We inspect and repair seabed equipment for energy and research clients, and we build our own field gear.
We now need a hovering underwater vehicle with thrusters and two arms, which can dock to a seabed station and work there.

1. Volume: two a year. Our shop machines, cuts sheet and welds. There is no budget for moulds or casting tools, only for simple formers.
2. Depth: 1,500 m in the sea. Trials are in a freshwater basin. It must float slightly in both.
3. Control of all six motions, with at least 1,200 N of continuous thrust ahead and sideways, and 1,700 N up and down.
4. It must hold its nose 40° up or down without using thrust.
5. The working arm reaches at least 1.4 m from its shoulder and carries 7 kg at full stretch, under water and in air for deck tests. It grips 19 mm handles to ISO 13628-8.
6. The second arm docks. The station's socket closes on a 50 mm ball. Docked and stretched out, the arm must resist a side force of 350 N at the ball.
7. Size with arms stowed and without lifting chains: at most 3.2 m long, 2.2 m wide and 1.1 m high. Mass in air: at most 1.6 t.
8. Supply: 51.2 V, to match our chargers, with at least 9 kWh on board.
9. If power or control fails, it must come up by itself, even with a flooded electronics compartment. A diver or deckhand must be able to stop all drives from outside.
10. It is lifted on our four-leg chain sling, with legs up to 30° from the vertical. Two opposite legs alone must be able to carry it.
11. A failed thruster, battery or arm joint must be replaceable on board ship with hand tools.
12. This is a premium product: a lost dive costs us more than a better part, but one-off tooling must stay cheap.

## Design

## What depth, crane and arms demand

1. **Load cases.** At 1,500 m the sea presses with 1,025 × 9.81 × 1,500 = 15.1 MPa. At the 1.6 t limit, two sling legs carry 7.85 kN each, with 7.85 × tan 30° = 4.5 kN sideways. The 7 kg payload alone asks 7 × 9.81 × 1.435 = 99 N·m of the shoulder at the reach chosen below.

## Fitting everything into 1.1 m of height

2. **An open frame between two buoyant shells.** One large dry hull would put every fault behind one seal. I use a flooded aluminium box with small housings inside. From the bottom up: 173 mm for the folded arms, 260 mm belly, 12 mm floor, 300 mm bay, 10 mm roof, 140 mm upper foam and deck, and 97 mm for the modem. That makes 992 mm. The bay takes the 250 mm housings and the 286 mm high level thrusters.

3. **Foam above and below.** With all the foam on top the vehicle would be stiff in pitch. Split between deck and belly, it leaves the centre of buoyancy an estimated 11 mm above the centre of mass. Eight stainless plates, weighing about 45 kg in water, slide 350 mm each way. At 1,380 kg, tan θ = 45 × 350 / (1,380 × 11), so θ is 46°. With 50 mm between the centres it would be 13°. A self-locking Tr24×5 screw holds the mass without power. Its drive gives 1,500 N, against 45 × 9.81 = 441 N with the vehicle on end.

## Thrust in six directions

4. **Four vertical and four level thrusters of 500 N.** The level ones stand at 45°, so all four push along either axis: 4 × 500 × cos 45° = 1,414 N. Two ahead and two across would give only 1,000 N. The vertical ones give 2,000 N and sit on outriggers at the corners, clear of the shells. The level jets leave through windows in girders and bulkheads.

5. **Rim drive.** A hub motor needs struts across the flow and offers lines a shaft to wrap round. Here a potted stator surrounds a magnet ring on a stainless rotor, which runs on water-fed acetal pads. Five printed PA12 blades point inward. The propeller needs an estimated 14.4 N·m at 1,900 rpm; the motor gives 15 N·m.

## Keeping 15 MPa out

6. **Titanium housings, 250 mm outside and 224 mm inside.** The weakest unsupported wall is beside the battery's weld, where the bore is 225 mm: 2 × 15.1 × 125² / (125² − 112.5²) = 159 MPa, against a yield of 275. In 316 steel the same housings would weigh about 150 kg more. The foam to carry that adds about 90 kg, and 1,380 kg becomes about 1,620 kg, with nothing left under the limit.

7. **Caps.** Each has two O-rings in a 226 mm bore, with (4 − 3.25) / 4 = 19% squeeze. Three jacking threads push it off. A battery housing is two 400 mm tubes welded onto a backing ring; an electronics housing is one.

## Power, stop and return

8. **Two equal halves.** Each battery holds 51.2 V × 100 Ah = 5.1 kWh and feeds one electronics housing, four thrusters and one arm. Its cable has two 50 mm² cores for 4 × 65 + 38 = 298 A, plus up to 8 A for the rest. The potted thruster drives stand on the floor in the sea, which cools them. An external magnetic switch opens both main contactors.

9. **Floating and coming up.** Sea and fresh water differ by about 34 kg of lift, so twenty 1.8 kg discs go on four belly studs for the sea and come off for the basin. Two 10 kg drop weights hang on release magnets. Each magnet has a coil on either housing's safety board, so one board can drop both weights. The second coil's leads pass by the magnet's own housing, which may be flooded. Dropping both adds about 18 kg of lift to the 8 kg in hand. A flooded electronics housing takes in at most 14 litres.

## Lifting through the foam

10. **Four 40 mm posts of titanium grade 5.** They bolt to the floor, pass the roof with 0.5 mm of play and end under the lifting rings. The roof takes the sideways pull. The post bends by 4.5 kN × 192 mm = 870 N·m, or 138 MPa. The M16 at its foot sees 7,850 / 157 = 50 MPa from the straight lift; bending at the foot comes on top.

## Reach against shoulder torque

11. **Ten oil-filled electric joints in two sizes.** Hydraulics would add a pump and hoses at every axis. Each joint has a frameless motor, a 160:1 strain wave gear with a crossed roller bearing, and a brake. The large one gives 3.7 × 160 × 0.8 = 474 N·m and is rated at 470. The small motor could give 192 N·m, but its gear limits it to 87.

12. **Working arm.** Shoulder to elbow is 534 mm, elbow to wrist 533 mm, wrist to grip 368 mm: 1,435 mm in all. In air, with oil and payload, the shoulder needs an estimated 398 N·m. With 100 mm more in both tubes, the payload would add 14 N·m, wrist and gripper 31, the elbow 19 and the tubes 11: 473 in all, over the rated 470. Both tubes are kept short, since a short upper tube alone would swing the folded wrist up into the belly. The elbow needs about 155 N·m and the wrist about 35.

13. **Docking arm.** Four joints suffice, because the vehicle supplies the other motions. Stretched out, the ball is 964 mm along and 550 mm aside of the yaw axis, 1,110 mm away. The yaw joint resists 470 / 1.11 = 423 N there. At the working arm's length it would fall below 350 N.

14. **One coupling idea.** A spigot enters a socket, four radial M8 hold it and an O-ring seals it. The electric plug closes with it, except at the pedestals and the docking head, where it is mated by hand first. Supply, CAN and oil run through the hollow joints. A compensator keeps the oil 0.5 bar above the sea.

## Making two a year

- Frame, 5052 plate: laser-cut and drilled, so flat parts with plain welds.
- Pressure housings, titanium: turned from honed tube and bar.
- Joint cases, link ends and thruster housings, 6061: turned, some with milled flats.
- Rotor parts, 316, and acetal pads: turned; the pads' grooves and wedges are then milled.
- Deck and belly, 5 mm ASA: vacuum-formed over simple tools and trimmed into panels, hence the sloping sides.
- Foam: routed from flat slabs, in terraces where it follows the skin.
- Blades and terminal boxes: sintered PA12, needing no tool.
- Bought: motors, gears, 6805 bearings, brakes, drives, cells, connectors, sensors, trim screw and lifting gear.

## Assembly and service

1. Weld and paint the frame; add outriggers with their thrusters, then lifting posts.
2. Fit thruster drives, cable clips and sensors.
3. Lower the trim drive and electronics through the roof hatch; slide batteries and level thrusters in from the sides; lay the harness.
4. Fit belly foam, panels and ballast.
5. Plug the arms together, bolt them under the floor and fill them with oil; hang the drop weights.
6. Fit upper foam, deck and lifting rings.

Wells in the belly let a key reach the floor screws of batteries and level thrusters. A corner thruster comes off with its outrigger, since its screws are reached through the root. Each thruster's cable is potted at the motor and at the drive, so all three are changed together, with the deck and upper foam off.

## Check against the brief

1. Two a year, simple formers: met, since only deck and belly need any.
2. Depth: the housings' tube wall is calculated, but the end cap governs, with 173 MPa at its port against 275; a pressure test of whole housings is due. Floating in both waters: an estimated 8 kg and 5 kg spare, to be tested. If the basin shows too little, foam must be added, as no discs are left to take off.
3. Six motions: met, three by the level and three by the vertical thrusters. Thrust: 1,414 N and 2,000 N nominal; to be tested, because the frame's edges clip the level jets and the motors' torque is only 4% over an estimate.
4. Pitch: 46° calculated; to be tested, since it hangs on an 11 mm distance. Above 13.6 mm it falls below 40°, and foam must move from deck to belly. The distance without the low discs, in the basin, is still to be worked out.
5. Reach: met, 1,435 mm against 1,400. Payload: an estimated 255 N·m under water and 398 N·m in air, both under the 470 N·m rating; to be tested. The vehicle rights itself with at most 1,380 × 9.81 × 0.011 = 149 N·m, so under water the vertical thrusters must hold it level. Deck tests need a cradle, which isn't drawn yet. The yaw and roll joints' bearings, which carry the bending, are to be tested too. Handle: fits; grip under load to be tested.
6. Ball: fits. Side force: 423 N at the motors; the roll joint's bearing is to be tested. Full thrust while docked would slip the brakes, so the controller, not yet programmed, must then hold it to 400 N, which asks 400 × 1.11 = 444 N·m of the yaw joint.
7. Size: met, about 2.9 × 1.96 × 0.99 m against 3.2 × 2.2 × 1.1. Mass: first estimate 1.2 t, or 1.38 t with 385 kg/m³ foam, oil and cables; to be weighed.
8. Supply: met, 51.2 V and 10.2 kWh against 9. With everything at rated load it lasts only 100 / 306 h, or 20 minutes.
9. Return and stop: to be tested. Either housing's safety board and reserve battery can drop both weights. With a single coil on each magnet, a flooded half could keep its weight: only 8 + 9 − 14 = 3 kg of lift would remain in the sea, and 5 + 9 − 14 = 0 in the basin. With both weights gone, 5 + 18 − 14 = 9 kg remain in the basin, or only 2 kg with a 7 kg load in the self-locking gripper, which must be tried in the basin. Missed while it grips a fixed handle: the gripper needs a release that works without main power. Open while it is docked: you must tell us whether the station's socket opens by itself; if not, the ball needs a release too.
10. Lifting: to be tested. The post is calculated at the roof, but not the bending at its foot or the frame's welds; proof load due. At the roof, titanium grade 2 would leave a margin of 275 / 138 = 2, too little for a crane in a swell; grade 5, with three times the yield, leaves 6. The posts' feet and the welds must be calculated for the swell's jerks before the first lift.
11. Replacement: thrusters and batteries need only hand tools to undo, but a battery weighs about 110 kg and needs a hoist or trolley; time to be tested. Missed for an arm joint as long as no refill has been tried, since an opened arm must be refilled with oil under vacuum. The ship's kit still lacks a hand-worked pump for this, and a trial refill must show whether repeated pumping and filling leaves well under 0.5 litres of air, all that the compensator can make up at depth.
12. Cost: not costed; the formers must be quoted too.

No vehicle is released before the gripper has its release, the return from the dock is settled, the refill has been tried and the posts' feet and the frame's welds are calculated.

Some air can stay in shallow pockets, so the vehicle must be rocked under water before trimming.

design.py (build123d, millimetres) builds the pieces and their assembly, and ends with product, the parts list, where each made piece names the folder of its shop programs. Its other words: bodies: what moves as one, the first standing still; joins: how the copies of a body hold; joints: a tree, each at 0 in the pose drawn; stops: copies that meet at the end of a range; loops: pins that close a linkage; couples: gears, screws, belts and cables; cables: drawn only; order: each copy with the way it comes from, and how far; show: about six seconds of the product at work; stands: false if it is held, hung or bolted down; mounted: what a wall, door or bench holds; yearly: how many are made in a year; spec: the ratings, loads, sizes and flows of such a product; drives: what moves each axis; tools: tool points with their payload; balances: it walks, flies, swims or balances. Part 1 of 5:

FILE: design.py
"""Hovering two-arm underwater vehicle: open frame between two buoyant shells, eight rim thrusters, a trim mass and two belly arms."""
import functools
import math
from collections import defaultdict, namedtuple

from build123d import *


# ---------------------------------------------------------------- screw threads and holes
PITCH = {3: 0.5, 4: 0.7, 5: 0.8, 6: 1, 8: 1.25, 10: 1.5, 16: 2, 20: 2.5}  # ISO 261 coarse
CLEARANCE = {3: 3.4, 4: 4.5, 5: 5.5, 6: 6.6, 8: 9, 10: 11, 16: 17.5}  # ISO 273 medium
TAP_DRILL = {(3, 0.5): 2.5, (4, 0.7): 3.3, (5, 0.8): 4.2, (6, 1): 5, (8, 1.25): 6.8, (10, 1.5): 8.5, (12, 1): 11, (16, 1.5): 14.5, (16, 2): 14, (20, 1.5): 18.5, (20, 2.5): 17.5, (36, 1.5): 34.5}
CAP_HEAD = {3: (5.5, 2.5), 4: (7, 3), 5: (8.5, 4), 6: (10, 5), 8: (13, 6), 10: (16, 8), 16: (24, 14)}  # ISO 4762 head, key
SUNK_HEAD = 2.24  # ISO 10642 head over thread diameter
DRILL_POINT = 118
UP, DOWN, EAST, WEST, NORTH, SOUTH = (0, 0, 1), (0, 0, -1), (1, 0, 0), (-1, 0, 0), (0, 1, 0), (0, -1, 0)

# "deep" is the drilled depth at full diameter, "thread" the tapped depth, "seat" the depth at which the screw's head bears.
Hole = namedtuple("Hole", "at along d deep through pitch thread cbore csk seat reamed", defaults=(True, 0, 0, 0, 0, 0, False))


def plain(spots, along, d, wall, reamed=False):
    return [Hole(tuple(p), along, d, wall, reamed=reamed) for p in spots]


def clear(spots, along, size, wall, cbore=0, seat=0):
    return [Hole(tuple(p), along, CLEARANCE[size], wall, cbore=cbore, seat=seat) for p in spots]


def sunk(spots, along, size, wall, seat=0.2):
    return [Hole(tuple(p), along, CLEARANCE[size], wall, csk=SUNK_HEAD * size + 2 * seat, seat=seat) for p in spots]


def tapped(spots, along, size, thread, wall=0, pitch=0):
    """Blind, with three pitches of drilled hole under the thread, or drilled through a wall."""
    pitch = pitch or PITCH[size]
    return [Hole(tuple(p), along, size, wall or thread + 3 * pitch, bool(wall), pitch, thread) for p in spots]


def polar(r, angle, z=0):
    return (r * math.cos(math.radians(angle)), r * math.sin(math.radians(angle)), z)


def circle(r, count, z, start=0):
    return [polar(r, start + 360 * k / count, z) for k in range(count)]


def radial(kind, r, z, *sizes, **more):
    """The four radial screws of an arm spigot."""
    return [h for a in (45, 135, 225, 315) for h in kind([polar(r, a, z)], polar(-1, a), *sizes, **more)]


def shifted(points, by, closed=True):
    """The outline moved to its left; corner radii keep their centres."""
    n, out = len(points), []
    for k, p in enumerate(points):
        a = Vector(p[:2]) - Vector(points[k - 1][:2]) if closed or k else Vector(points[1][:2]) - Vector(p[:2])
        b = Vector(points[(k + 1) % n][:2]) - Vector(p[:2]) if closed or k < n - 1 else a
        a, b = a.normalized(), b.normalized()
        q = Vector(p[:2]) + Vector(-a.Y - b.Y, a.X + b.X) * (by / (1 + a.dot(b)))
        out.append((q.X, q.Y, 0, p[3] - math.copysign(1, a.cross(b).Z) * by) if len(p) > 3 else (q.X, q.Y))
    return out


def mirrored(quarter):
    """A whole outline from its first quarter."""
    half = quarter + [(-p[0], *p[1:]) for p in reversed(quarter)]
    return half + [(p[0], -p[1], *p[2:]) for p in reversed(half)]


# ---------------------------------------------------------------- hull
# Outlines are lists of corners: (a, b), (a, b, chamfer) or (a, b, 0, radius).
HULL_X, HULL_Y = 1160, 700
HULL = mirrored([(HULL_X, 520, 0, 300), (600, HULL_Y, 0, 900)])
FLOOR_Z, PLATE, BAY_H = 433, 12, 300
BAY_Z = FLOOR_Z + PLATE
ROOF_Z = BAY_Z + BAY_H
ROOF_T, FLOAT_T, FLOAT_DROP = 10, 50, 90
FLOAT_Z = ROOF_Z + ROOF_T
CORE_Z = FLOAT_Z + FLOAT_T
DECK_Z, DECK_H, BELLY_H, SKIN = CORE_Z + 90, 70, 260, 5
BELLY_SHELL_H = BELLY_H + PLATE  # its rim is level with the floor
FLAT_INSET = 200
DECK_CROWN = [(0, 0), (2, 38, 0, 25), (160, DECK_H, 0, 200), (FLAT_INSET, DECK_H)]  # inset from the hull's outline, height
CHINE, KEEL_INSET = (3, 45), 180  # the belly's side slopes in from this inset and depth under the floor
BELLY_CROWN = [(0, 0), (CHINE[0], CHINE[1] + PLATE, 0, 20), (KEEL_INSET, BELLY_SHELL_H, 0, 40), (FLAT_INSET, BELLY_SHELL_H)]
SEAM_X, SEAM_GAP, SEAM_STRIP = 340, 6, (40, 1.5)
DECK_CORE_STEPS = [(12, 46), (45, 59), (85, 67), (130, 76), (186, DECK_Z - SKIN - CORE_Z)]  # inset, height
BELLY_LAYER = (BELLY_H - SKIN) / 3
TERRACES, TERRACE_INSET = 5, 11  # the steps of each layer follow the skin
BELLY_STEPS = [[(round(TERRACE_INSET + (KEEL_INSET - CHINE[0]) * (BELLY_LAYER * (layer + k / TERRACES) - CHINE[1]) / (BELLY_H - CHINE[1])), BELLY_LAYER * k / TERRACES)
                for k in range(1, TERRACES + 1)] for layer in range(3)]
BELLY_CORE_STEPS, BILGE_CORE_STEPS, KEEL_CORE_STEPS = [(9, 40), *BELLY_STEPS[0][2:]], BELLY_STEPS[1], [*BELLY_STEPS[2][:-1], (FLAT_INSET, BELLY_LAYER)]
CORE_GAP = 1
BUSH_D, BUSH_HOLE, SKIN_HOLE, BUSH_FLANGE, BUSH_LIP, BUSH_MOUTH = 36, 37, 39, 48, 3, 25
DECK_BUSH_GRIP, BELLY_BUSH_GRIP = 100, 120
DECK_BUSHES = [(sx * x, sy * 315) for x in (450, 940) for sx in (1, -1) for sy in (1, -1)]
BELLY_BUSHES = [(sx * x, sy * y) for x, y in ((110, 470), (840, 250)) for sx in (1, -1) for sy in (1, -1)]
VENT_D, VENTS = 36, [(x, sy * 610) for x in (-400, -220, 300) for sy in (1, -1)]
EAR_X, EAR_Y, EAR_W, EAR_TIP = (280, 520), 655, 70, 685
EARS = [(sx * x, sy * EAR_Y) for x in EAR_X for sx in (1, -1) for sy in (1, -1)]
ANCHOR_D, ANCHOR_L = 18, 30
KEY_WELL, WIDE_KEY_WELL = 32, 70  # they drain the belly and let a key reach the screws under the floor
AIR_GROOVE_W, AIR_GROOVE_H = 8, 5  # grooves against the floor let the air out of the belly's wells
HATCH_FLOAT = [(CORE_GAP, -288), (900, -288, 0, 30), (900, 288, 0, 30), (710, 288, 0, 5), (710, 12, 0, 15), (70, 12, 0, 15), (70, 288, 0, 5), (CORE_GAP, 288)]
BALLAST_AT, BALLAST_D, BALLAST_T, BALLAST_WELL = (540, 425), 120, 20, 130
BALLAST_DISCS, BALLAST_STUD_L = (4, 5, 4, 7), 190  # a stud takes up to eight discs, which set weight, heel and trim: twenty in the sea, none in fresh water
LIFT_X, LIFT_Y, LIFT_D, LIFT_HOLE = 1075, 320, 40, 46
LIFTS = [(sx * LIFT_X, sy * LIFT_Y) for sx in (1, -1) for sy in (1, -1)]
RING_SEAT = (56, 21, 8)  # diameter, bore and thickness of the plate under a lifting ring
LIFT_L, EYE_SHANK = DECK_Z - RING_SEAT[2] - BAY_Z, 38
LIFT_DOWEL, LIFT_DOWEL_L, LIFT_DOWEL_R = 6, 20, 14  # two dowels keep a post from turning while its ring is screwed in or out
EYE_Z, EYE_R, EYE_WIRE = 52, 24, 6
MODEM_AT, MODEM_FLANGE_R, MODEM_FLANGE_T, MODEM_BOLT_R, MODEM_HOLE = (-360, 280), 66, 12, 54, 30
ANTENNA_AT, ANTENNA_SIZE = (-315, -115), (90, 56, 38)
SEAM_PLATE_AT, SEAM_PLATE_SIZE, SEAM_PLATE_SCREW = (SEAM_X, -30), (70, 110, 3), 20
DECK_POSTS = [(-285, -375), (190, -380), (185, 235), (400, 250), (-395, -335), (-295, 225)]
CHAIN_WIRE, CHAIN_PITCH, CHAIN_W, CHAIN_LINKS, HOOK_EYE_Z, HOOK_EYE_R = 8, 26, 29, 13, 134, 15
CHAIN_LEAN = {-1: (0.1, 0.32), 1: (0, 0.5)}  # toward the middle, along x and y, at bow and stern

# ---------------------------------------------------------------- frame
FRAME_X, FRAME_Y = 1120, 595
FRAME_QUARTER = [(FRAME_X, 410, 0, 20), (855, FRAME_Y, 0, 60)]
GIRDER_Y, GIRDER_X, BULKHEAD_X = 360, 1110, 1030
GIRDER_WINDOWS = [(755, 516, 240), (-755, 516, 240), (0, 280, 200), (335, 230, 200), (-335, 230, 200)]  # x, length, height
HORN_X, HORN_Z, HORN_H = -1315, BAY_Z + 130, 56
HATCH = (1840, 584)
ROOF_WINDOWS = [(sx * 225, sy * 475, 380, 140) for sx in (1, -1) for sy in (1, -1)]
FLOOR_WINDOWS = [(0, -165, 860, 190), (320, 130, 220, 230), (-320, 130, 220, 230), (0, 130, 230, 230)]
WINDOW_R = 40
CORNER_W, CORNER_T = 210, 12
WELL_X, WELL_D = 880, 190  # Doppler log aft, belly camera forward
# The drop weights hang clear under the belly, on the side that the stowed arms leave free, and slide off their magnets' cones at any attitude
DROPS, DROP_WELL, DROP_D, DROP_L, DROP_GAP = [(330, 440), (-330, -440)], 90, 230, 32, 1
MAGNET_D, MAGNET_L, MAGNET_NOSE, MAGNET_CONE = 80, 45, 5, 30
MAGNET_FACE_R = MAGNET_D / 2 - MAGNET_NOSE / math.tan(math.radians(MAGNET_CONE))
RELEASE_POST_D, RELEASE_POST_WALL, RELEASE_POST_L = 65, 5, BELLY_H + DROP_GAP + MAGNET_NOSE - MAGNET_L
RELEASE_STUD_L, RELEASE_STUD_IN = 255, 10
SENSOR_SPAN, STUB_HOLE = 24, 20  # every sensor has two screws and a plug between them
SENSOR_SEATS = [(45, BAY_Z + 220), (-45, BAY_Z + 220), (0, BAY_Z + 80)]  # y, z on a bulkhead
LAMP_X, LAMP_D, LAMP_L = -1265, 70, 120
COMPENSATORS, INERTIAL_AT = [(810, 150), (-810, -150)], (810, -150)
COMPENSATOR_SIZE, INERTIAL_SIZE, CAN_PLUG = (100, 150), (150, 190), 36
ANODE_X, ANODE_SPAN = 180, 60

# ---------------------------------------------------------------- thrusters
CORNER_THRUSTER, OUTRIGGER_ANGLE = (1240, 835, BAY_Z + 242), 55
LEVEL_THRUSTER, LEVEL_ANGLE = (715, 490), 45
RING_R, RING_FLAT, RING_H, THROAT_R, NOZZLE_R, NOZZLE_H = 145, 141, 60, 85, 140, 80
STATOR_R, STATOR_BORE, STATOR_H = 126, 109.5, 30
SLEEVE_R, SLEEVE_BORE, SLEEVE_H, SLEEVE_LEDGE = 102, 97, 38, 12
SLEEVE_TOP, BLADE_TOP, TRACK_R, JOURNAL_R = 28, 24, 96, 108  # the rotor runs on an unbroken track outside its screws
PAD_PLAY, PAD_FLOAT, PAD_RELIEF = 0.6, 0.3, 1  # of the radial play, 2 C and 150 bar take 0.35 and the nozzles' seats 0.12
MAGNET_RING_R, MAGNET_RING_H = 108, 26
PAD_R, PAD_Z, PAD_TOP, PADS, PAD_GROOVE, PAD_GROOVE_Z, PAD_GROOVE_R = 119, 31.5, 46, 12, 5, 40, 109.5
PAD_FACE, RAMP_ANGLE, RAMP_DEPTH = SLEEVE_H + PAD_FLOAT, 10, 0.15  # a wedge at both edges of each pad builds a water film either way round
NOZZLE_BOLT_R, BLADE_BOLT_R = 132.5, 91
BLADES, BLADE_PITCH = 5, 200  # 500 N and 14.4 N m at 1900 rpm
BLADE_ROWS = [(16, 14, 2.6), (30, 38, 4), (50, 64, 5.4), (68, 80, 6.6), (86.5, 84, 7.5)]  # radius, chord, thickness
FOOT = [(sy * 18, sz * 20) for sy in (1, -1) for sz in (1, -1)]
BOX_ANGLE, BOX_FACE, BOX_EDGE, BOX_END, BOX_H, BOX_PLUG = -26, 153, 14, -90, 48, 135
BOX_SCREWS = [(v, sz * 38) for v in (3, -22) for sz in (1, -1)]
LEAD_HOLE, LEAD_ANGLE = 20, -23
OUTRIGGER_L, OUTRIGGER_W, OUTRIGGER_H, CHEEK_T, CHEEK_TIP = 430, 210, 110, 12, 116
OUTRIGGER_SKIN, OUTRIGGER_INNER_H, ROOT_T, TIP_T = 5, 94, 12, 12
ROOT_BOLTS = [(sy * 72, sz * 26) for sy in (1, -1) for sz in (1, -1)]
ROOT_WINDOW = (96, 66)
TIP_SNIPE = 10  # the tip plate's cut corners vent and drain the outrigger
BATTERY_D, POWER_D, SIGNAL_D, THIN_D = 28, 11, 7, 4  # cables of 2 x 50 mm2; 3 x 6 mm2, or 2 x 6 mm2 and CAN; hybrid; signal cores
# The thrusters' drives are potted and stand on the floor in the open sea, which takes the 100 W of each at about 10 K
POD_SIZE, POD_FOOT, POD_EAR, POD_GLAND, POD_Y = (130, 60, 34), 6, 16, (20, 17, 19), 315  # its two glands: length, aside, height
POD_SEATS = {"level": (365, 1), "corner": (915, -1)}  # x, and whether the glands look outward
PORT, POWER_PORT, BATTERY_PORT, OIL_PORT, PORT_PITCH = 16, 20, 36, 12, 1.5  # M16x1.5, M20x1.5, M36x1.5 and M12x1
PLUG_THREAD, PLUG_L, GLAND_L, ELBOW_Z, ELBOW_L, NIPPLE_L = 12, 55, 22, 34, 45, 28
CLIP_FOOT, CLIP_PAD = 5, 25  # a clip holds its cable so far off the plate

# ---------------------------------------------------------------- pressure housings
TUBE_R, TUBE_BORE, TUBE_L, SEAL_BORE = 125, 112, 400, 113  # the tube is bought bored and honed to 224 H9; at 150 bar: 153 MPa in the wall, collapse at 390 bar
# A battery's halves are lined up by a backing ring and welded right through onto it; no cell passes the seam, and the bore is eased beside it for the weld's shrinkage
WELD_LAND, WELD_BEVEL, BACKING_R, BACKING_BORE, BACKING_L, EASED_BORE, EASED_L = 1.5, 35, 113.5, 110, 30, 112.5, 60
BATTERY_Y, ELECTRONICS_Y, ELECTRONICS_X, TUBE_Z = 525, 130, 320, BAY_Z + 150
CAP_T, CAP_SPIGOT, CAP_DISH, CAP_DISH_R, CAP_BOLT_R = 36, 24, 6, 100, 119
CAP_CROWN, CAP_CROWN_R = 28, 30  # at 150 bar: 173 MPa at the end cap's port, 171 MPa in the solid connector cap, against a yield of 275
JACK_THREAD = 14  # three long M6 screws push a cap off its tube
CAP_SEAL, CAP_CORD, CAP_GROOVE_R, CAP_GROOVE_W, CAP_SEALS_Z = 219, 4, 109.75, 4.8, (-6.5, -15.5)
# Thread, radius and angle of each port of a connector cap
PORTS = {"battery": (BATTERY_PORT, 72, 28), "upper 1": (PORT, 80, 66), "deck": (PORT, 80, 93), "upper 2": (PORT, 80, 120), "bulkhead": (PORT, 80, 147), "belly": (PORT, 80, 174),
         "level 2": (POWER_PORT, 80, 205), "corner 2": (POWER_PORT, 80, 240), "arm": (POWER_PORT, 80, 270), "corner 1": (POWER_PORT, 80, 300), "level 1": (POWER_PORT, 80, 335), "service": (PORT, 30, 270)}
SADDLE_T, SADDLE_W, SADDLE_FOOT, SADDLE_TOP, SADDLE_BOLT, STRAP_BOLT = 25, 155, 70, -15, 40, 143
BATTERY_SADDLE_X, ELECTRONICS_SADDLE_X = 200, 150
STRAP_T, STRAP_R, STRAP_GAP, LINER_T, LINER_SQUEEZE = 3, 3, 2, 4, 0.5  # the liner keeps the grip while the tube shrinks at depth
STRAP_BORE = TUBE_R + LINER_T - LINER_SQUEEZE
CELL_R, CELL_DUCT, CELL_L, MANAGER_R, MANAGER_L, MANAGER_COLLAR, PAD_T = 111.5, 17, 345, 109, 48, 12, 8  # each cap squeezes its pad by 1 mm
TRAY_T, TRAY_R, TRAY_L, TRAY_W, TRAY_NECK, TRAY_NECK_L, TRAY_LIP = 4, 5, 335, 190, 84, 120, 44
TRAY_LIP_SCREWS, DISC_T = [(sy * 25, 32) for sy in (1, -1)], 12
GROMMET_X, GROMMET_HOLE = 62, 28
UNIT_FOOT, UNIT_EAR = 4, 11
UNIT_SCREW_L, UNIT_WASHER_D, UNIT_WASHER_T = 8, 9, 0.8  # a captive washer keeps each screw's tip clear of the unit on the tray's other face
UNITS = {"Main contactor": (110, 150, 60), "Reserve battery": (56, 54, 36), "Converter": (66, 60, 26), "Network switch": (66, 60, 30), "Computer": (64, 130, 48)}
TRAY_UNITS = [("Main contactor", 165, 0, -1), ("Reserve battery", 276, 38, -1), ("Converter", 172, -63, 1), ("Network switch", 172, 63, 1), ("Computer", 272, 0, 1)]
FAN_AT, FAN_SIZE, FAN_SCREW, FAN_HOLE, RETURN_AT, RETURN_HOLE = (0, -50), (60, 60, 10), 25, 56, (0, 72), 44  # on the tray's disc
PROBE_R, PROBE_SIZE = 104, (24, 12, 4)  # a leak probe lies 2 mm over the bottom of the bore at each end of every housing
BOARD_PLUGS = {"supply": (-24, 22), "stop loop": (0, 22), "coil": (18, 22), "leak probe": (-14, -20), "heartbeat": (8, -20), "release": (20, -20), "reserve": (-27, -20)}  # first pins
BOARD_AT, BOARD_SIZE, BOARD_HOLES, STANDOFF_L = (172, 0), (80, 60, 1.6), [(sx * 35, sy * 25) for sx in (1, -1) for sy in (1, -1)], 12

# ---------------------------------------------------------------- trim drive
TRIM_Y, TRIM_Z, TRIM_TRAVEL, TRIM_LEAD = -165, BAY_Z + 112, 350, 5
TRIM_W, TRIM_H, TRIM_T, TRIM_PLATES = 220, 200, 20, 8
STAND_X, STAND_TOP, ROD_D, ROD_Y = 480, 70, 25, 78
TIES = [(sy * 45, sz * 72) for sy in (1, -1) for sz in (1, -1)]
SCREW_D, JOURNAL_D, NUT_D, NUT_BOLT, MOTOR_BOLT_R, SWITCH_AT = 24, 16, 40, 29, 32, TIES[1]  # the end switch faces a tie rod
THRUST_T, END_PLAY = 3, 1  # a bush's flange, and the play at each, which takes up the scatter of the screw's length and of the stands' places
SCREW_SHOULDER = STAND_X - THRUST_T - END_PLAY
COLLAR_D, COLLAR_W, SWITCH_OUT = 45, 15, 15  # the switch trips 2 mm before the collar and is set on its thread
TIE_L = (TRIM_PLATES + 2) * TRIM_T + 28

# ---------------------------------------------------------------- arms
ARM_BASE, ARM_Z, ARM_WELL = (680, 270), 80, 180
# A coupling is a spigot in a socket, with four radial screws and a plug in its middle.
Coupling = namedtuple("Coupling", "r outer neck o_ring")
NARROW, WIDE = Coupling(34, 42, "Neck", "Spigot O-ring"), Coupling(55, 63, "Wide neck", "Wide spigot O-ring")
SPIGOT_L, SOCKET_L, RADIAL_Z, SPIGOT_PLAY = 32, 33, 13, 0.03
SEAL_STEP, STEP_Z, STEP_LEAD = 1, 19, 2.7  # the seal bore is narrower than the pilot, so the O-ring passes the screw holes untouched and goes in over a 20 degree cone
SPIGOT_GROOVE, CORD, GROOVE_DEPTH = (24, 26.6), 2, 1.6
ARM_PLUG_R, ARM_PLUG_FLAT, ARM_PLUG_L, ARM_PLUG_GAP, ARM_PLUG_SEAT, ARM_SOCKET_L, WAY_R = 10, 6, 13, 0.5, 4, 20, 8  # the oil passes beside the flats
ARM_PLUG_BACK = SPIGOT_L + ARM_PLUG_GAP + ARM_PLUG_L
# A gear's output face and what is fitted to it: screws, their size, radius and first angle; radii of the lip seal.
Output = namedtuple("Output", "bolts bolt bolt_r start land_r seal_r coupling hub seal")
LARGE_OUTPUT = Output(8, 10, 34, 22.5, 45, 55, WIDE, "Large hub", "Large shaft seal")  # size 40: eight M10 on 68, which hold 1060 N m by friction
SMALL_OUTPUT = Output(4, 8, 19, 0, 30, 36, NARROW, "Output hub", "Shaft seal")
# A frameless motor's stator: outer radius, radius of the bore, length.
Stator = namedtuple("Stator", "r bore length")
LARGE_STATOR, SMALL_STATOR = Stator(41, 28, 50), Stator(35, 21, 22)  # the large one gives its 3.7 N m at 15.6 kPa in the air gap, so it needs no cooling by the sea
# Sizes along a joint's axis are those of the small joint. In the large one all that lies behind the motor stands further back by `stretch`,
# all behind its longer brake by `tail` more, and all that lies before the nose's flange further forward by `rise`; its gear is 160 across and 72 long.
Size = namedtuple("Size", "name r bolt_r bolts bolt pilot_r barrel_r nose_r gear_r wave_w stretch tail rise out stator brake rated peak speed")
LARGE = Size("Large", 80, 72, 10, 8, 64, 58, 64, 51, 20, 30, 14, 30, LARGE_OUTPUT, LARGE_STATOR, "Brake", 470, 840, 40)  # 3.7 N m motor x 160 x 0.8; the gear's 382 N m at 2000 rpm are 470 at 1067 rpm
SMALL = Size("Small", 55, 49, 6, 5, 43, 36, 43, 31, 12, 0, 0, 0, SMALL_OUTPUT, SMALL_STATOR, "Small brake", 87, 229, 70)  # limited by its gear
RATIO = 160
BARREL_R, BARREL_L, BARREL_FLAT, FLAT_Z, SIDE_Z, SIDE_BOLT, SIDE_HOLE = 55, 118, 45, -32, -76, 15.5, 20
DOWEL_D, DOWEL_L, DOWEL_PRESS, DOWEL_SLIP, SIDE_DOWEL = 10, 20, 9.97, 10.02, 19  # four dowels share the torque with the screws at the neck
HUB_PIN_R, HUB_PIN_ANGLE, PIN_LAND, PIN_WAIST = 21, 45, 2.5, 8  # the pilot centres a hub and one diamond pin clocks it: its lands lie along the pitch circle, so its distance from the pilot may stray
FACE_GROOVE = (29, 2.5, 1.6)  # radius, width, depth
MOTOR_SHAFT_R, MOTOR_Z, AIR_GAP, BOND_GAP = 15, (-52, -30), 0.5, 0.02
WALL_Z, SHIELD_R = -16, 43  # a wall behind the gear carries the front bearing; in the large joint, whose stator goes in from the front, it is a pressed-in end shield
PLATE_R, CHAMBER_R, COVER_GROOVE = 37, 37.5, (3.4, 6)  # the bearing plate passes freely through the cover's seal bore and is pressed only into its seat
PHASE_R, PHASE_ANGLE, PHASE_HOLE, BRAKE_ANGLE = 30, 120, 8, 240  # where the stator's cable passes the bearing plate, and where the brake's lead leaves
HEADER_R, HEADER_SIZE = 28.5, (8, 10, 3)  # the keyed sockets on a joint's drive
BEARING_R, BEARING_BORE, BEARING_W, BEARING_SPLIT, BEARING_Z = 18.5, 12.5, 7, 14.4, (-28, -64)  # 6805
BEARING_SEAT = BEARING_R + 0.012  # H7
SHAFT_FLAT, SHAFT_TAIL, WAVE_Z = 11, (-90, -69), -12  # flats drive the brake disc and the wave generator
SHAFT_END_R, SHAFT_BORE, CONDUIT_D, CONDUIT_R, CONDUIT_BORE = 12, 8.5, 15, 7, 5
PLATE_Z, BRAKE_Z, BOARD_Z, STACK_R = (-67, -55), -81, (-99, -93), 22.5
# The large brake is 72 across and 28 long: its screws and three lead slots lie outside its discs, and its back carries the drive.
BRAKE_BORE, SMALL_BRAKE_R, LARGE_BRAKE_R, BRAKE_BOLT_R, BRAKE_SLOT_R, BRAKE_SLOT_W, BRAKE_THREAD = 14.5, 26, 36, 31, 26.5, 12, 5
BRAKE_BACK = BRAKE_Z - LARGE.tail
GEAR_FLANGE, GEAR_PILOT, GEAR_FRONT, OUTPUT_Z, OUTPUT_BORE = 10, 14, 26, 28, 10
NOSE_FLANGE, NOSE_Z, SEAL_Z, SHOULDER_Z = 18, 38, (30, 37), 42
COVER_T, COVER_BOLT_R = 10, 46
NECK_L, NECK_FLOOR = 52, 10.5
LINK_R, LINK_BORE, LINK_COLLAR, LINK_PILOT = 35, 30, 20, 12
LINKS = {"Work upper tube": 300, "Work fore tube": 245, "Dock upper tube": 220, "Dock fore tube": 160}  # stretched out in air, with its oil and 7 kg, the work arm asks 398 N m of the 470 that its shoulder's motor gives for long
PEDESTAL_T, PEDESTAL_BOLT_R, PEDESTAL_BORE, PEDESTAL_ROOM, PEDESTAL_PORTS = 24, 53, 25, 120, (13, -17)
SIDE_REACH, OUT_REACH = BARREL_FLAT + NECK_L, SHOULDER_Z - SIDE_Z
PEDESTAL_L = FLOOR_Z - ARM_Z - OUT_REACH - LARGE.stretch - LARGE.rise
GRIPPER_L, JAW_SLOT_Z, JAW_FLAT, FINGER_T, JAW_PLAY = 180, 130, 25, 8, 0.6
PIVOT_X, PIVOT_Z, PIN_D, STROKE, CLEVIS_R, CLEVIS_Z = 27, 162, 8, 18, 18, (118, 162, 132)
RAM_R, RAM_Z, RAM_WELL, RAM_BOLT_R, RAM_GROOVE, GRIP_Z = 21, (40, 45, 113), 54, 25.5, (52, 54.6, 19.4), 250
VEES, VEE_DEPTH, TEETH, TOOTH_DEPTH = (44, GRIP_Z - PIVOT_Z), 11, (61, 71, 105), 3  # from the pivot; the 90 degree vees close on a 19 mm handle to ISO 13628-8 before the stroke ends
HEAD_L, HEAD_ROOM, BALL_Z, BALL_D = 104, 62, 55, 50
STUD_D, STUD_PITCH, STUD_L = 20, 1.5, 26
STUD_PIN, STUD_PIN_L, STUD_PIN_Z = 6, 40, 18  # a cross pin keeps the roll joint from unscrewing the ball; the tightened stud is drilled at assembly, through the head's hole

# ---------------------------------------------------------------- hole patterns, each in its piece's own coordinates
SIGNS = [(sx, sy) for sx in (1, -1) for sy in (1, -1)]


def corner_frame(sx, sy):
    """A corner thruster's place: x points away from the frame."""
    out = polar(1, OUTRIGGER_ANGLE)
    x, y, z = CORNER_THRUSTER
    return Plane((sx * x, sy * y, z), (sx * out[0], sy * out[1], 0), (0, 0, sx * sy)).location


def level_frame(sx, sy):
    """A level thruster's place: it stands on its flat, with its terminal box toward the middle."""
    along = polar(1, LEVEL_ANGLE)
    return Plane((sx * LEVEL_THRUSTER[0], sy * LEVEL_THRUSTER[1], BAY_Z + RING_FLAT), UP, (-sy * along[1], sx * along[0], 0)).location


def pod_frame(kind, sx, sy):
    """The place of a thruster's drive: x points out of its glands."""
    x, outward = POD_SEATS[kind]
    return Plane((sx * x, sy * POD_Y, BAY_Z), (sx * outward, 0, 0), UP).location


def spot(frame, point):
    return tuple((frame * Pos(*point)).position)


def way(frame, direction):
    return tuple(Vector(spot(frame, direction)) - frame.position)


def flat(points, z=0):
    return [(p[0], p[1], z) for p in points]


def pair(x, y, z=0, span=SENSOR_SPAN):
    return [(x + span, y, z), (x - span, y, z)]


ARM_BASES = [(-ARM_BASE[0], -ARM_BASE[1]), ARM_BASE]
WELLS = [(WELL_X, 0), (-WELL_X, 0)]
BALLASTS = [(sx * BALLAST_AT[0], sy * BALLAST_AT[1]) for sx, sy in SIGNS]
BATTERY_SADDLES = [(sx * BATTERY_SADDLE_X, sy * BATTERY_Y) for sx, sy in SIGNS]
ELECTRONICS_SADDLES = [(sx * ELECTRONICS_X + s * ELECTRONICS_SADDLE_X, ELECTRONICS_Y) for sx, s in SIGNS]
FLOOR_LEVEL = {s: sunk(flat(spot(level_frame(*s), (-RING_FLAT, *p)) for p in FOOT), UP, 8, PLATE) for s in SIGNS}
FLOOR_SADDLES = {p: sunk([(p[0], p[1] + s * SADDLE_BOLT, 0) for s in (1, -1)], UP, 8, PLATE) for p in BATTERY_SADDLES + ELECTRONICS_SADDLES}
FLOOR_STANDS = sunk([(sx * (STAND_X + TRIM_T / 2), TRIM_Y + sy * ROD_Y, 0) for sx, sy in SIGNS], UP, 8, PLATE)
FLOOR_UNITS = {p: sunk(pair(*p), UP, 8, PLATE) for p in (*COMPENSATORS, INERTIAL_AT)}
FLOOR_SENSORS = {p: clear(pair(*p, PLATE), DOWN, 6, PLATE) for p in WELLS + DROPS}
FLOOR_PEDESTALS = {p: clear([(p[0] + x, p[1] + y, z) for x, y, z in circle(PEDESTAL_BOLT_R, 6, PLATE)], DOWN, 8, PLATE) for p in ARM_BASES}
FLOOR_LIFTS = clear(flat(LIFTS), UP, 16, PLATE)
FLOOR_DOWELS = plain([p for at in LIFTS for p in pair(*at, PLATE, LIFT_DOWEL_R)], DOWN, LIFT_DOWEL + 0.02, PLATE, True)
POD_HOLES = clear(pair(0, 0, POD_FOOT, (POD_SIZE[0] + POD_EAR) / 2), DOWN, 6, POD_FOOT)
FLOOR_PODS = tapped(flat([spot(pod_frame(kind, *s), h.at) for kind in POD_SEATS for s in SIGNS for h in POD_HOLES], PLATE), DOWN, 6, PLATE, PLATE)
FLOOR_EARS = clear(flat(EARS, PLATE), DOWN, 8, PLATE)
FLOOR_HOLES = [h for group in (FLOOR_LEVEL, FLOOR_SADDLES, FLOOR_UNITS, FLOOR_SENSORS, FLOOR_PEDESTALS) for holes in group.values() for h in holes] + (
    FLOOR_STANDS + FLOOR_LIFTS + FLOOR_DOWELS + FLOOR_PODS + FLOOR_EARS + tapped(flat(BELLY_BUSHES + BALLASTS), UP, 10, PLATE, PLATE))
BALLAST_HOLE = clear([(0, 0, BALLAST_T)], DOWN, 10, BALLAST_T)
RELEASE_DRAIN = plain([(0, RELEASE_POST_D / 2, RELEASE_POST_L - 8)], SOUTH, 6, RELEASE_POST_WALL + 1)
ROOF_HOLES = tapped(flat(DECK_BUSHES, ROOF_T), DOWN, 10, ROOF_T, ROOF_T)
GIRDER_LAMP = clear(pair(LAMP_X, HORN_Z - BAY_Z, PLATE), DOWN, 6, PLATE)
GIRDER_ANODE = tapped([(ANODE_X, BAY_H / 2 + s * ANODE_SPAN, PLATE) for s in (1, -1)], DOWN, 8, PLATE, PLATE)
BULKHEAD_HOLES = [clear([(y, z - BAY_Z + s * SENSOR_SPAN, 0) for s in (1, -1)], UP, 6, PLATE) for y, z in SENSOR_SEATS]
CORNER_HOLES = clear([(y, CORNER_THRUSTER[2] - BAY_Z + z, 0) for y, z in ROOT_BOLTS], UP, 10, CORNER_T)
ROOT_HOLES = tapped(flat(ROOT_BOLTS), UP, 10, ROOT_T, ROOT_T)
TIP_HOLES = clear(flat(FOOT), UP, 8, TIP_T)
LIFT_HOLES = tapped([(0, 0, 0)], UP, 16, 34) + tapped([(0, 0, LIFT_L)], DOWN, 20, 34)
LIFT_DOWELS = [Hole(p, UP, LIFT_DOWEL - 0.03, LIFT_DOWEL_L / 2 + 2, False, reamed=True) for p in pair(0, 0, 0, LIFT_DOWEL_R)]

BOX_FRAME = Rot(0, 0, BOX_ANGLE)
RING_ENDS = {s: tapped(circle(NOZZLE_BOLT_R, 4, s * RING_H, 45), (0, 0, -s), 5, 12) for s in (1, -1)}
RING_FOOT = tapped([(-RING_FLAT, *p) for p in FOOT], EAST, 8, 18, 18)
RING_BOX = tapped([spot(BOX_FRAME, (math.sqrt(RING_R ** 2 - v ** 2), v, z)) for v, z in BOX_SCREWS], way(BOX_FRAME, WEST), 4, 11)
RING_LEAD = plain([polar(RING_R, BOX_ANGLE + LEAD_ANGLE)], polar(-1, BOX_ANGLE + LEAD_ANGLE), LEAD_HOLE, RING_R - STATOR_R + 1)
NOZZLE_HOLES = clear(circle(NOZZLE_BOLT_R, 4, NOZZLE_H, 45), DOWN, 5, NOZZLE_H - RING_H, 10, 10)
SLEEVE_HOLES = tapped(circle(BLADE_BOLT_R, BLADES, SLEEVE_LEDGE - SLEEVE_H), DOWN, 4, SLEEVE_LEDGE, SLEEVE_LEDGE)
BLADE_FOOT = SLEEVE_LEDGE - SLEEVE_H
BLADE_HOLE = clear([(BLADE_BOLT_R, 0, BLADE_TOP)], DOWN, 4, BLADE_TOP - BLADE_FOOT)
ROTOR_RING_HOLES = clear(circle(BLADE_BOLT_R, BLADES, SLEEVE_H), DOWN, 4, SLEEVE_H - BLADE_TOP, 8, 5)
PAD_BOLT_R = (JOURNAL_R + PAD_PLAY + PAD_R) / 2
PAD_HOLES = clear(circle(PAD_BOLT_R, 2, PAD_Z, 180 / PADS), UP, 3, PAD_TOP - PAD_Z, 6.5, 6.5)
PAD_THREADS = tapped(circle(PAD_BOLT_R, 2, PAD_TOP, 180 / PADS), UP, 3, 10)
BOX_HOLES = clear([(BOX_FACE, v, z) for v, z in BOX_SCREWS], WEST, 4, 14)
BOX_PORT = plain([(BOX_PLUG, BOX_END, 0)], NORTH, PORT + 0.3, 22)

TUBE_ENDS = {1: tapped(circle(CAP_BOLT_R, 6, TUBE_L), DOWN, 6, 13), -1: tapped(circle(CAP_BOLT_R, 6, 0), UP, 6, 13)}
CAP_BOLTS = clear(circle(CAP_BOLT_R, 6, CAP_T), DOWN, 6, CAP_T)
CAP_JACKS = [Hole(p, DOWN, CLEARANCE[6], CAP_T - JACK_THREAD, False) for p in circle(CAP_BOLT_R, 3, CAP_T, 90)] + tapped(circle(CAP_BOLT_R, 3, 0, 90), UP, 6, JACK_THREAD, JACK_THREAD)
CAP_VENT = tapped([(0, 0, CAP_T + CAP_CROWN)], DOWN, BATTERY_PORT, 15, CAP_T + CAP_CROWN + CAP_DISH, PORT_PITCH)
CAP_PORTS = [h for size, r, angle in PORTS.values() for h in tapped([polar(r, angle, CAP_T)], DOWN, size, 15, CAP_T + CAP_SPIGOT, PORT_PITCH)]
CAP_TRAY = tapped([(x, y, -CAP_SPIGOT) for x, y in TRAY_LIP_SCREWS], UP, 6, 11)
SADDLE_FEET = tapped([(s * SADDLE_BOLT, BAY_Z - TUBE_Z, SADDLE_T / 2) for s in (1, -1)], NORTH, 8, 20)
SADDLE_TOPS = tapped([(s * STRAP_BOLT, SADDLE_TOP, SADDLE_T / 2) for s in (1, -1)], SOUTH, 6, 20)
STRAP_HOLES = clear([(s * STRAP_BOLT, SADDLE_TOP + STRAP_GAP + STRAP_T, SADDLE_T / 2) for s in (1, -1)], SOUTH, 6, STRAP_T)
TRAY_FRONT = clear([(TRAY_T, y, z) for y, z in TRAY_LIP_SCREWS], WEST, 6, TRAY_T)
TRAY_BACK = clear([(TRAY_L - TRAY_T, y, z) for y, z in TRAY_LIP_SCREWS], EAST, 6, TRAY_T)
TRAY_STANDOFFS = plain([(BOARD_AT[0] + x, BOARD_AT[1] + y, TRAY_T) for x, y in BOARD_HOLES], DOWN, 4.2, TRAY_T)
FAN_SCREWS = [(FAN_AT[0] + sx * FAN_SCREW, FAN_AT[1] + sy * FAN_SCREW) for sx, sy in SIGNS]
FAN_HOLES = clear(flat(FAN_SCREWS, DISC_T + FAN_SIZE[2]), DOWN, 4, FAN_SIZE[2])
DISC_HOLES = tapped(flat(TRAY_LIP_SCREWS), UP, 6, DISC_T, DISC_T) + tapped(flat(FAN_SCREWS), UP, 4, DISC_T, DISC_T)


def unit_ears(name):
    return pair(0, 0, UNIT_FOOT, UNITS[name][0] / 2 + UNIT_EAR / 2)


TRAY_SCREWS = [h for name, x, y, _ in TRAY_UNITS for h in tapped([(x + p[0], y, TRAY_T) for p in unit_ears(name)], DOWN, 4, TRAY_T, TRAY_T)]

STAND_RODS = clear(pair(0, 0, TRIM_T, ROD_Y), DOWN, 10, TRIM_T)
STAND_MOTOR = clear(circle(MOTOR_BOLT_R, 4, 0, 45), UP, 6, TRIM_T)
STAND_FEET = tapped([(s * ROD_Y, BAY_Z - TRIM_Z, TRIM_T / 2) for s in (1, -1)], NORTH, 8, 18)
STAND_BORES = plain([(0, 0, TRIM_T)], DOWN, 22, TRIM_T, True) + tapped([(*SWITCH_AT, TRIM_T)], DOWN, 12, TRIM_T, TRIM_T, 1)
TIE_HOLES = clear(flat(TIES, TRIM_T), DOWN, 10, TRIM_T)
SLIDER_HOLES = TIE_HOLES + tapped([(0, s * NUT_BOLT, TRIM_T) for s in (1, -1)], DOWN, 6, TRIM_T, TRIM_T)
SLIDER_BORE, NUT_SEAT = ROD_D + 0.5, NUT_D + 0.4
ROD_HOLES = tapped([(0, 0, -STAND_X)], UP, 10, 24) + tapped([(0, 0, STAND_X)], DOWN, 10, 24)

SIDE_SCREWS = [(sx * SIDE_BOLT, sy * SIDE_BOLT) for sx, sy in SIGNS]
BARREL_SIDE = tapped([(BARREL_FLAT, y, SIDE_Z + z) for y, z in SIDE_SCREWS], WEST, 8, 14, 14)
SIDE_DOWELS = [((0, s * SIDE_DOWEL), DOWEL_L - NECK_FLOOR) for s in (1, -1)] + [((s * SIDE_DOWEL, 0), BARREL_FLAT - CHAMBER_R) for s in (1, -1)]  # place under the neck, depth in the housing
BARREL_DOWELS = plain([(BARREL_FLAT, y, SIDE_Z + z) for (z, y), _ in SIDE_DOWELS], WEST, DOWEL_PRESS, 17, True)
BARREL_PORT = plain([(BARREL_FLAT, 0, SIDE_Z)], WEST, SIDE_HOLE, 14)
BARREL_REAR = tapped(circle(COVER_BOLT_R, 4, -BARREL_L, 45), UP, 4, 9)
COVER_HOLES = clear(circle(COVER_BOLT_R, 4, -BARREL_L - COVER_T, 45), UP, 4, COVER_T, 8, 4.5)
STACK_HOLES = tapped([p for r in (STACK_R, BRAKE_BOLT_R) for p in circle(r, 3, PLATE_Z[0], 60)], UP, 3, PLATE_Z[1] - PLATE_Z[0], PLATE_Z[1] - PLATE_Z[0])
PHASE_WAY = plain([polar(PHASE_R, PHASE_ANGLE, PLATE_Z[0])], UP, PHASE_HOLE, PLATE_Z[1] - PLATE_Z[0])
HUB_TOP = SHOULDER_Z + SPIGOT_L
LINK_RADIAL = radial(tapped, NARROW.r, SPIGOT_L - RADIAL_Z, 8, 14)
NECK_BOLTS = clear(flat(SIDE_SCREWS, NECK_FLOOR), DOWN, 8, NECK_FLOOR)
NECK_DOWELS = plain(flat(p for p, _ in SIDE_DOWELS), UP, DOWEL_SLIP, NECK_FLOOR, True)
PEDESTAL_HOLES = tapped(circle(PEDESTAL_BOLT_R, 6, PEDESTAL_L), DOWN, 8, 20)
PEDESTAL_PORT = tapped([(PEDESTAL_PORTS[0], 0, PEDESTAL_L)], DOWN, POWER_PORT, 15, PEDESTAL_T, PORT_PITCH)
PEDESTAL_OIL = tapped([(PEDESTAL_PORTS[1], 0, PEDESTAL_L)], DOWN, OIL_PORT, 15, PEDESTAL_T, 1)
RAM_HOLES = tapped(circle(RAM_BOLT_R, 3, RAM_Z[1], 90), UP, 4, 9)
PIVOT_HOLES = plain([(s * PIVOT_X, JAW_FLAT, PIVOT_Z) for s in (1, -1)], SOUTH, PIN_D + 0.02, 2 * JAW_FLAT, True)
CLEVIS_PIN = plain([(0, CLEVIS_R, PIVOT_Z - STROKE / 2)], SOUTH, PIN_D - 0.03, 2 * CLEVIS_R, True)
CLEVIS_THREAD = tapped([(0, 0, CLEVIS_Z[0])], UP, 8, CLEVIS_Z[2] - CLEVIS_Z[0], CLEVIS_Z[2] - CLEVIS_Z[0])
FINGER_PIVOT = plain([(0, 0, FINGER_T)], DOWN, PIN_D + 0.1, FINGER_T)
HEAD_STUD = tapped([(0, 0, HEAD_L)], DOWN, STUD_D, STUD_L + 2 * STUD_PITCH, pitch=STUD_PITCH)
HEAD_PIN_WAYS = [Hole((0, s * NARROW.outer, HEAD_L - STUD_PIN_Z), (0, -s, 0), CLEARANCE[STUD_PIN], NARROW.outer - STUD_PIN_L / 2, False) for s in (1, -1)]
HEAD_PIN = plain([HEAD_PIN_WAYS[0].at], SOUTH, STUD_PIN - 0.03, NARROW.outer + STUD_PIN_L / 2 + 1, True)
HEAD_LINK = tapped([(27, 0, HEAD_L)], DOWN, 12, 12, HEAD_L - HEAD_ROOM, 1)
MODEM_HOLES = clear(circle(MODEM_BOLT_R, 4, MODEM_FLANGE_T, 45), DOWN, 5, MODEM_FLANGE_T)
MODEM_THREAD = tapped([(0, 0, MODEM_FLANGE_T + 8)], DOWN, PORT, MODEM_FLANGE_T + 8, MODEM_FLANGE_T + 8, PORT_PITCH)
SEAM_PLATE_HOLES = clear(pair(0, 0, SEAM_PLATE_SIZE[2], SEAM_PLATE_SCREW), DOWN, 5, SEAM_PLATE_SIZE[2])


def nose_holes(size, kind, z, *depths):
    return kind(circle(size.bolt_r, size.bolts, z, 180 / size.bolts), DOWN, size.bolt, *depths)


def set_back(holes, by):
    return [h._replace(at=(*h.at[:2], h.at[2] - by)) for h in holes]


def side_holes(size):
    return set_back(BARREL_SIDE + BARREL_DOWELS + BARREL_PORT, size.stretch)


def end_holes(size):
    return nose_holes(size, tapped, 0, 14) + set_back(BARREL_REAR, size.stretch + size.tail)


def socket_holes(z, coupling=NARROW):
    return radial(sunk, coupling.outer, z, 8, coupling.outer - coupling.r + 1, seat=0.6)


def hub_bolts(size):
    out, length = size.out, HUB_TOP - OUTPUT_Z
    return clear(circle(out.bolt_r, out.bolts, HUB_TOP + size.rise, out.start), DOWN, out.bolt, length, CAP_HEAD[out.bolt][0] + 1, length - out.bolt - 2)


def hub_radials(size):
    return radial(tapped, size.out.coupling.r, SHOULDER_Z + size.rise + RADIAL_Z, 8, 14)


def hub_pin(size):
    return [Hole(polar(HUB_PIN_R, HUB_PIN_ANGLE, OUTPUT_Z + size.rise), UP, DOWEL_PRESS, DOWEL_L / 2 + 2, False, reamed=True)]


def output_threads(size):
    out = size.out
    return tapped(circle(out.bolt_r, out.bolts, OUTPUT_Z + size.rise, out.start), DOWN, out.bolt, 1.5 * out.bolt, 1.5 * out.bolt)


def deck_holes(side):
    """The holes of the bow (-1) or stern (1) deck panel."""
    holes = plain(flat(DECK_BUSHES, DECK_H), DOWN, SKIN_HOLE, 12) + plain(flat(VENTS, DECK_H), DOWN, VENT_D, 35) + plain(flat(LIFTS, DECK_H), DOWN, LIFT_HOLE, 35)
    holes += plain([(*MODEM_AT, DECK_H)], DOWN, MODEM_HOLE, SKIN) + clear([(MODEM_AT[0] + h.at[0], MODEM_AT[1] + h.at[1], DECK_H) for h in MODEM_HOLES], DOWN, 5, SKIN)
    holes += plain(pair(*SEAM_PLATE_AT, DECK_H, SEAM_PLATE_SCREW), DOWN, 8, SKIN)
    return [h for h in holes if (h.at[0] - SEAM_X) * side > 0]


# Round openings (x, y, diameter) under the floor; a half turn about z maps the set on itself.
KEY_WELLS = [(sx * x, sy * y, WIDE_KEY_WELL) for x, y in (LEVEL_THRUSTER, COMPENSATORS[0]) for sx, sy in SIGNS] + [
    (*h.at[:2], KEY_WELL) for p in BATTERY_SADDLES for h in FLOOR_SADDLES[p]] + [(s * h.at[0], s * h.at[1], KEY_WELL) for h in FLOOR_STANDS for s in (1, -1)]
BELLY_OPENINGS = KEY_WELLS + [(*p, ARM_WELL) for p in ARM_BASES] + [(*p, DROP_WELL) for p in DROPS] + [(*p, WELL_D) for p in WELLS] + [(*p, BALLAST_WELL) for p in BALLASTS]
PANEL_OPENINGS = {side: [(x, -y, d) for x, y, d in BELLY_OPENINGS + [(*p, SKIN_HOLE) for p in BELLY_BUSHES] if x > 0 and y * side <= 0] for side in (1, -1)}
KEEL_CORE_OPENINGS = [(x, -y, d) for x, y, d in BELLY_OPENINGS + [(*p, BUSH_HOLE) for p in BELLY_BUSHES] if y <= 0]
BELLY_CORE_OPENINGS = KEEL_CORE_OPENINGS + [(*p, LIFT_HOLE) for p in LIFTS if p[1] > 0] + [(*p, ANCHOR_D) for p in EARS if p[1] > 0]
# An air groove starts in a well at (x, y) and runs out to the core's side, through the wells that lie on its way
WELL_ROWS = [(BATTERY_SADDLE_X, BATTERY_Y - SADDLE_BOLT), (STAND_X + TRIM_T / 2, -TRIM_Y - ROD_Y), COMPENSATORS[0], (LIFT_X, LIFT_Y)]
AIR_GROOVES = sorted([(sx * x, y) for x, y in WELL_ROWS for sx in (1, -1)] + [LEVEL_THRUSTER, (-LEVEL_THRUSTER[0], ARM_BASE[1]), (-DROPS[0][0], DROPS[0][1])])
ROOF_OPENINGS = [(*p, d) for points, d in ((DECK_BUSHES, BUSH_HOLE), (LIFTS, LIFT_HOLE)) for p in points]
SEAM_ANCHORS = [(-x, -y) for x, y, _ in pair(*SEAM_PLATE_AT, span=SEAM_PLATE_SCREW)]
DECK_CORE_OPENINGS = [p for p in ROOF_OPENINGS if p[1] > 0] + [(*MODEM_AT, 2 * MODEM_FLANGE_R)] + [(*p, ANCHOR_D) for p in SEAM_ANCHORS]
ROOF_FLOAT_OPENINGS = [p for p in ROOF_OPENINGS if p[0] > 0] + [(-MODEM_AT[0], MODEM_AT[1], MODEM_HOLE)]

# ---------------------------------------------------------------- turned sections (radius, z)
C = 0.5  # edge break and lead-in


def bush_section(length, grip):
    r, top = BUSH_D / 2, length + BUSH_LIP
    return [(5.5, 0, C), (r, 0, 1), (r, length), (BUSH_FLANGE / 2, length, C), (BUSH_FLANGE / 2, top, 2), (BUSH_MOUTH / 2, top, 1), (BUSH_MOUTH / 2, grip), (5.5, grip)]


def spigot(shoulder, toward, coupling=NARROW):
    """From the shoulder to the tip of an arm spigot, with its O-ring groove, and on into the seat of its electric socket."""
    pilot, land, root, (a, b) = coupling.r - SPIGOT_PLAY, coupling.r - SEAL_STEP - 2 * SPIGOT_PLAY, coupling.r - SEAL_STEP - GROOVE_DEPTH, SPIGOT_GROOVE
    points = [(coupling.outer, 0, C), (pilot, 0), (pilot, STEP_Z - C), (land, STEP_Z + C), (land, a), (root, a), (root, b), (land, b), (land, SPIGOT_L, 1),
              (ARM_PLUG_R, SPIGOT_L, C), (ARM_PLUG_R, SPIGOT_L - ARM_SOCKET_L), (WAY_R, SPIGOT_L - ARM_SOCKET_L)]
    return [(r, shoulder + toward * z, *edge) for r, z, *edge in points]


def socket(mouth=0, toward=1, coupling=NARROW):
    """From the bottom of an arm socket's seal bore out to its rim."""
    points = [(coupling.r - SEAL_STEP, SOCKET_L), (coupling.r - SEAL_STEP, STEP_Z + STEP_LEAD), (coupling.r, STEP_Z), (coupling.r, 0, 1), (coupling.outer, 0, C)]
    return [(r, mouth + toward * z, *edge) for r, z, *edge in points]


def plug_seat(mouth=0, toward=1):
    """From the cable way, over the seat of the electric plug and the floor, to the bottom of a socket's seal bore."""
    floor, room = ARM_PLUG_BACK - ARM_PLUG_SEAT, NARROW.r - 4
    points = [(WAY_R, ARM_PLUG_BACK), (ARM_PLUG_R, ARM_PLUG_BACK), (ARM_PLUG_R, floor, C), (room, floor), (room, SOCKET_L, C)]
    return [(r, mouth + toward * z, *edge) for r, z, *edge in points]

def tube_section(both_ends):
    seal = [(TUBE_R, TUBE_L, 1), (SEAL_BORE, TUBE_L, 1.5), (SEAL_BORE, TUBE_L - CAP_SPIGOT - 2), (TUBE_BORE, TUBE_L - CAP_SPIGOT - 4)]
    root = BACKING_R + WELD_LAND
    weld = [(TUBE_BORE, EASED_L + 2), (EASED_BORE, EASED_L), (EASED_BORE, BACKING_L / 2), (BACKING_R, BACKING_L / 2), (BACKING_R, 0), (root, 0), (TUBE_R, (TUBE_R - root) * math.tan(math.radians(WELD_BEVEL)))]
    return seal + ([(p[0], TUBE_L - p[1], *p[2:]) for p in reversed(seal)] if both_ends else weld)


def stretched(section, size):
    return [(r, z - size.stretch * (z <= MOTOR_Z[0]) - size.tail * (z <= BRAKE_Z) + size.rise * (z > NOSE_FLANGE), *edge) for r, z, *edge in section]


def motor_span(size):
    return MOTOR_Z[1] - size.stator.length, MOTOR_Z[1]


def barrel_section(size):
    seat, way_in, (back, face) = size.stator.r + BOND_GAP, SMALL_STATOR.r + BOND_GAP, motor_span(size)
    if size == LARGE:
        flange = [(BARREL_R, FLAT_Z + 1), (size.r, -24, C)]
        seats = [(SHIELD_R, WALL_Z, 1), (SHIELD_R, BEARING_Z[0]), (seat, BEARING_Z[0], C), (seat, back), (way_in, back, C)]
    else:
        flange = []
        seats = [(17, WALL_Z, C), (17, BEARING_Z[0] + BEARING_W), (BEARING_SEAT, BEARING_Z[0] + BEARING_W), (BEARING_SEAT, BEARING_Z[0], C), (31, BEARING_Z[0]), (31, face, C), (seat, face)]
    rear = [(way_in, PLATE_Z[1], C), (PLATE_R, PLATE_Z[1]), (PLATE_R, PLATE_Z[0]), (CHAMBER_R, PLATE_Z[0] - 1.5), (CHAMBER_R, -BARREL_L, 1)]
    return [(BARREL_R, -BARREL_L - size.stretch - size.tail, C), *flange, (size.r, 0, C), (size.pilot_r, 0, 1), (size.pilot_r, WALL_Z), *seats, *stretched(rear, size)]


def nose_section(size):
    land, seal = size.out.land_r, size.out.seal_r
    return stretched([(size.barrel_r + 0.03, GEAR_FLANGE, 1), (size.r, GEAR_FLANGE, C), (size.r, NOSE_FLANGE, 1), (size.nose_r, NOSE_FLANGE), (size.nose_r, NOSE_Z, 2), (seal, NOSE_Z, 1),
                      (seal, SEAL_Z[0]), (land + 1.5, SEAL_Z[0], C), (land + 1.5, GEAR_FRONT + 1, C), (size.barrel_r + 0.03, GEAR_FRONT + 1)], size)


def shaft_section(size):
    end, journal, tip, (back, face) = SHAFT_END_R - 0.02, BEARING_BORE + 0.005, WAVE_Z + size.wave_w, motor_span(size)
    tail = [(SHAFT_BORE, SHAFT_TAIL[0], C), (end, SHAFT_TAIL[0], C), (end, BEARING_Z[1] - 4), (journal, BEARING_Z[1] - 4, 0.25), (journal, BEARING_Z[1] + BEARING_W),
            (14, BEARING_Z[1] + BEARING_W, 0.3), (14, MOTOR_Z[0] - 2), (16.5, MOTOR_Z[0] - 2, C)]
    return [*stretched(tail, size), (16.5, back, C), (MOTOR_SHAFT_R - BOND_GAP, back), (MOTOR_SHAFT_R - BOND_GAP, face, C),
            (14, face), (14, BEARING_Z[0], 0.3), (journal, BEARING_Z[0]), (journal, WAVE_Z, 0.25), (end, WAVE_Z), (end, tip, C), (SHAFT_BORE, tip, C)]


def hub_section(size):
    land, coupling, neck, pilot = size.out.land_r, size.out.coupling, HUB_TOP - ARM_SOCKET_L - 4, OUTPUT_BORE - SPIGOT_PLAY
    return stretched([(CONDUIT_R, OUTPUT_Z - 4, 0.3), (pilot, OUTPUT_Z - 4, C), (pilot, OUTPUT_Z), (land, OUTPUT_Z, 1), (land, NOSE_Z + 1), (coupling.outer, NOSE_Z + 1, C),
                      *spigot(SHOULDER_Z, 1, coupling), (WAY_R, neck), (CONDUIT_BORE, neck), (CONDUIT_BORE, NOSE_Z), (CONDUIT_R, NOSE_Z)], size)


def neck_section(coupling):
    """The wide neck flares out above the barrel on which it stands."""
    flare = [(NARROW.outer, NECK_FLOOR), (coupling.outer, NECK_FLOOR + 1.5)] if coupling == WIDE else []
    return [(WAY_R, -4, C), (SIDE_HOLE / 2 - 0.03, -4, C), (SIDE_HOLE / 2 - 0.03, 0), (NARROW.outer, 0, 1), *flare, *reversed(plug_seat(NECK_L, -1) + socket(NECK_L, -1, coupling))]


def tube_seat(z):
    """The shoulder and pilot on which a link's tube is welded."""
    return [(NARROW.outer, z, C), (LINK_BORE - 0.2, z), (LINK_BORE - 0.2, z + LINK_PILOT, 1), (24, z + LINK_PILOT, 1)]


DECK_BUSH = bush_section(DECK_Z - FLOAT_Z, DECK_BUSH_GRIP)
BELLY_BUSH = bush_section(BELLY_H, BELLY_BUSH_GRIP)
LIFT_POST = [(0, 0), (LIFT_D / 2, 0, 1), (LIFT_D / 2, LIFT_L, 1), (0, LIFT_L)]
RING = [(STATOR_R + 0.03, -RING_H, 1), (RING_R, -RING_H, 1), (RING_R, RING_H, 1), (STATOR_R + 0.03, RING_H, 1), (STATOR_R + 0.03, -STATOR_H), (120, -STATOR_H, C), (120, -36, C), (STATOR_R + 0.03, -36)]
NOZZLE = [(PAD_R, SLEEVE_H, C), (STATOR_R - 0.05, SLEEVE_H, 1), (STATOR_R - 0.05, RING_H), (NOZZLE_R, RING_H, C), (NOZZLE_R, NOZZLE_H, 0, 8), (92, NOZZLE_H, 0, 8), (THROAT_R, PAD_TOP), (PAD_R, PAD_TOP)]
PAD_RING = [(JOURNAL_R + PAD_PLAY, PAD_Z, C), (PAD_R - 0.04, PAD_Z, C), (PAD_R - 0.04, PAD_TOP, 1), (THROAT_R, PAD_TOP, C), (THROAT_R, PAD_FACE + PAD_RELIEF, C),
            (TRACK_R, PAD_FACE + PAD_RELIEF), (TRACK_R, PAD_FACE), (JOURNAL_R + PAD_PLAY, PAD_FACE)]
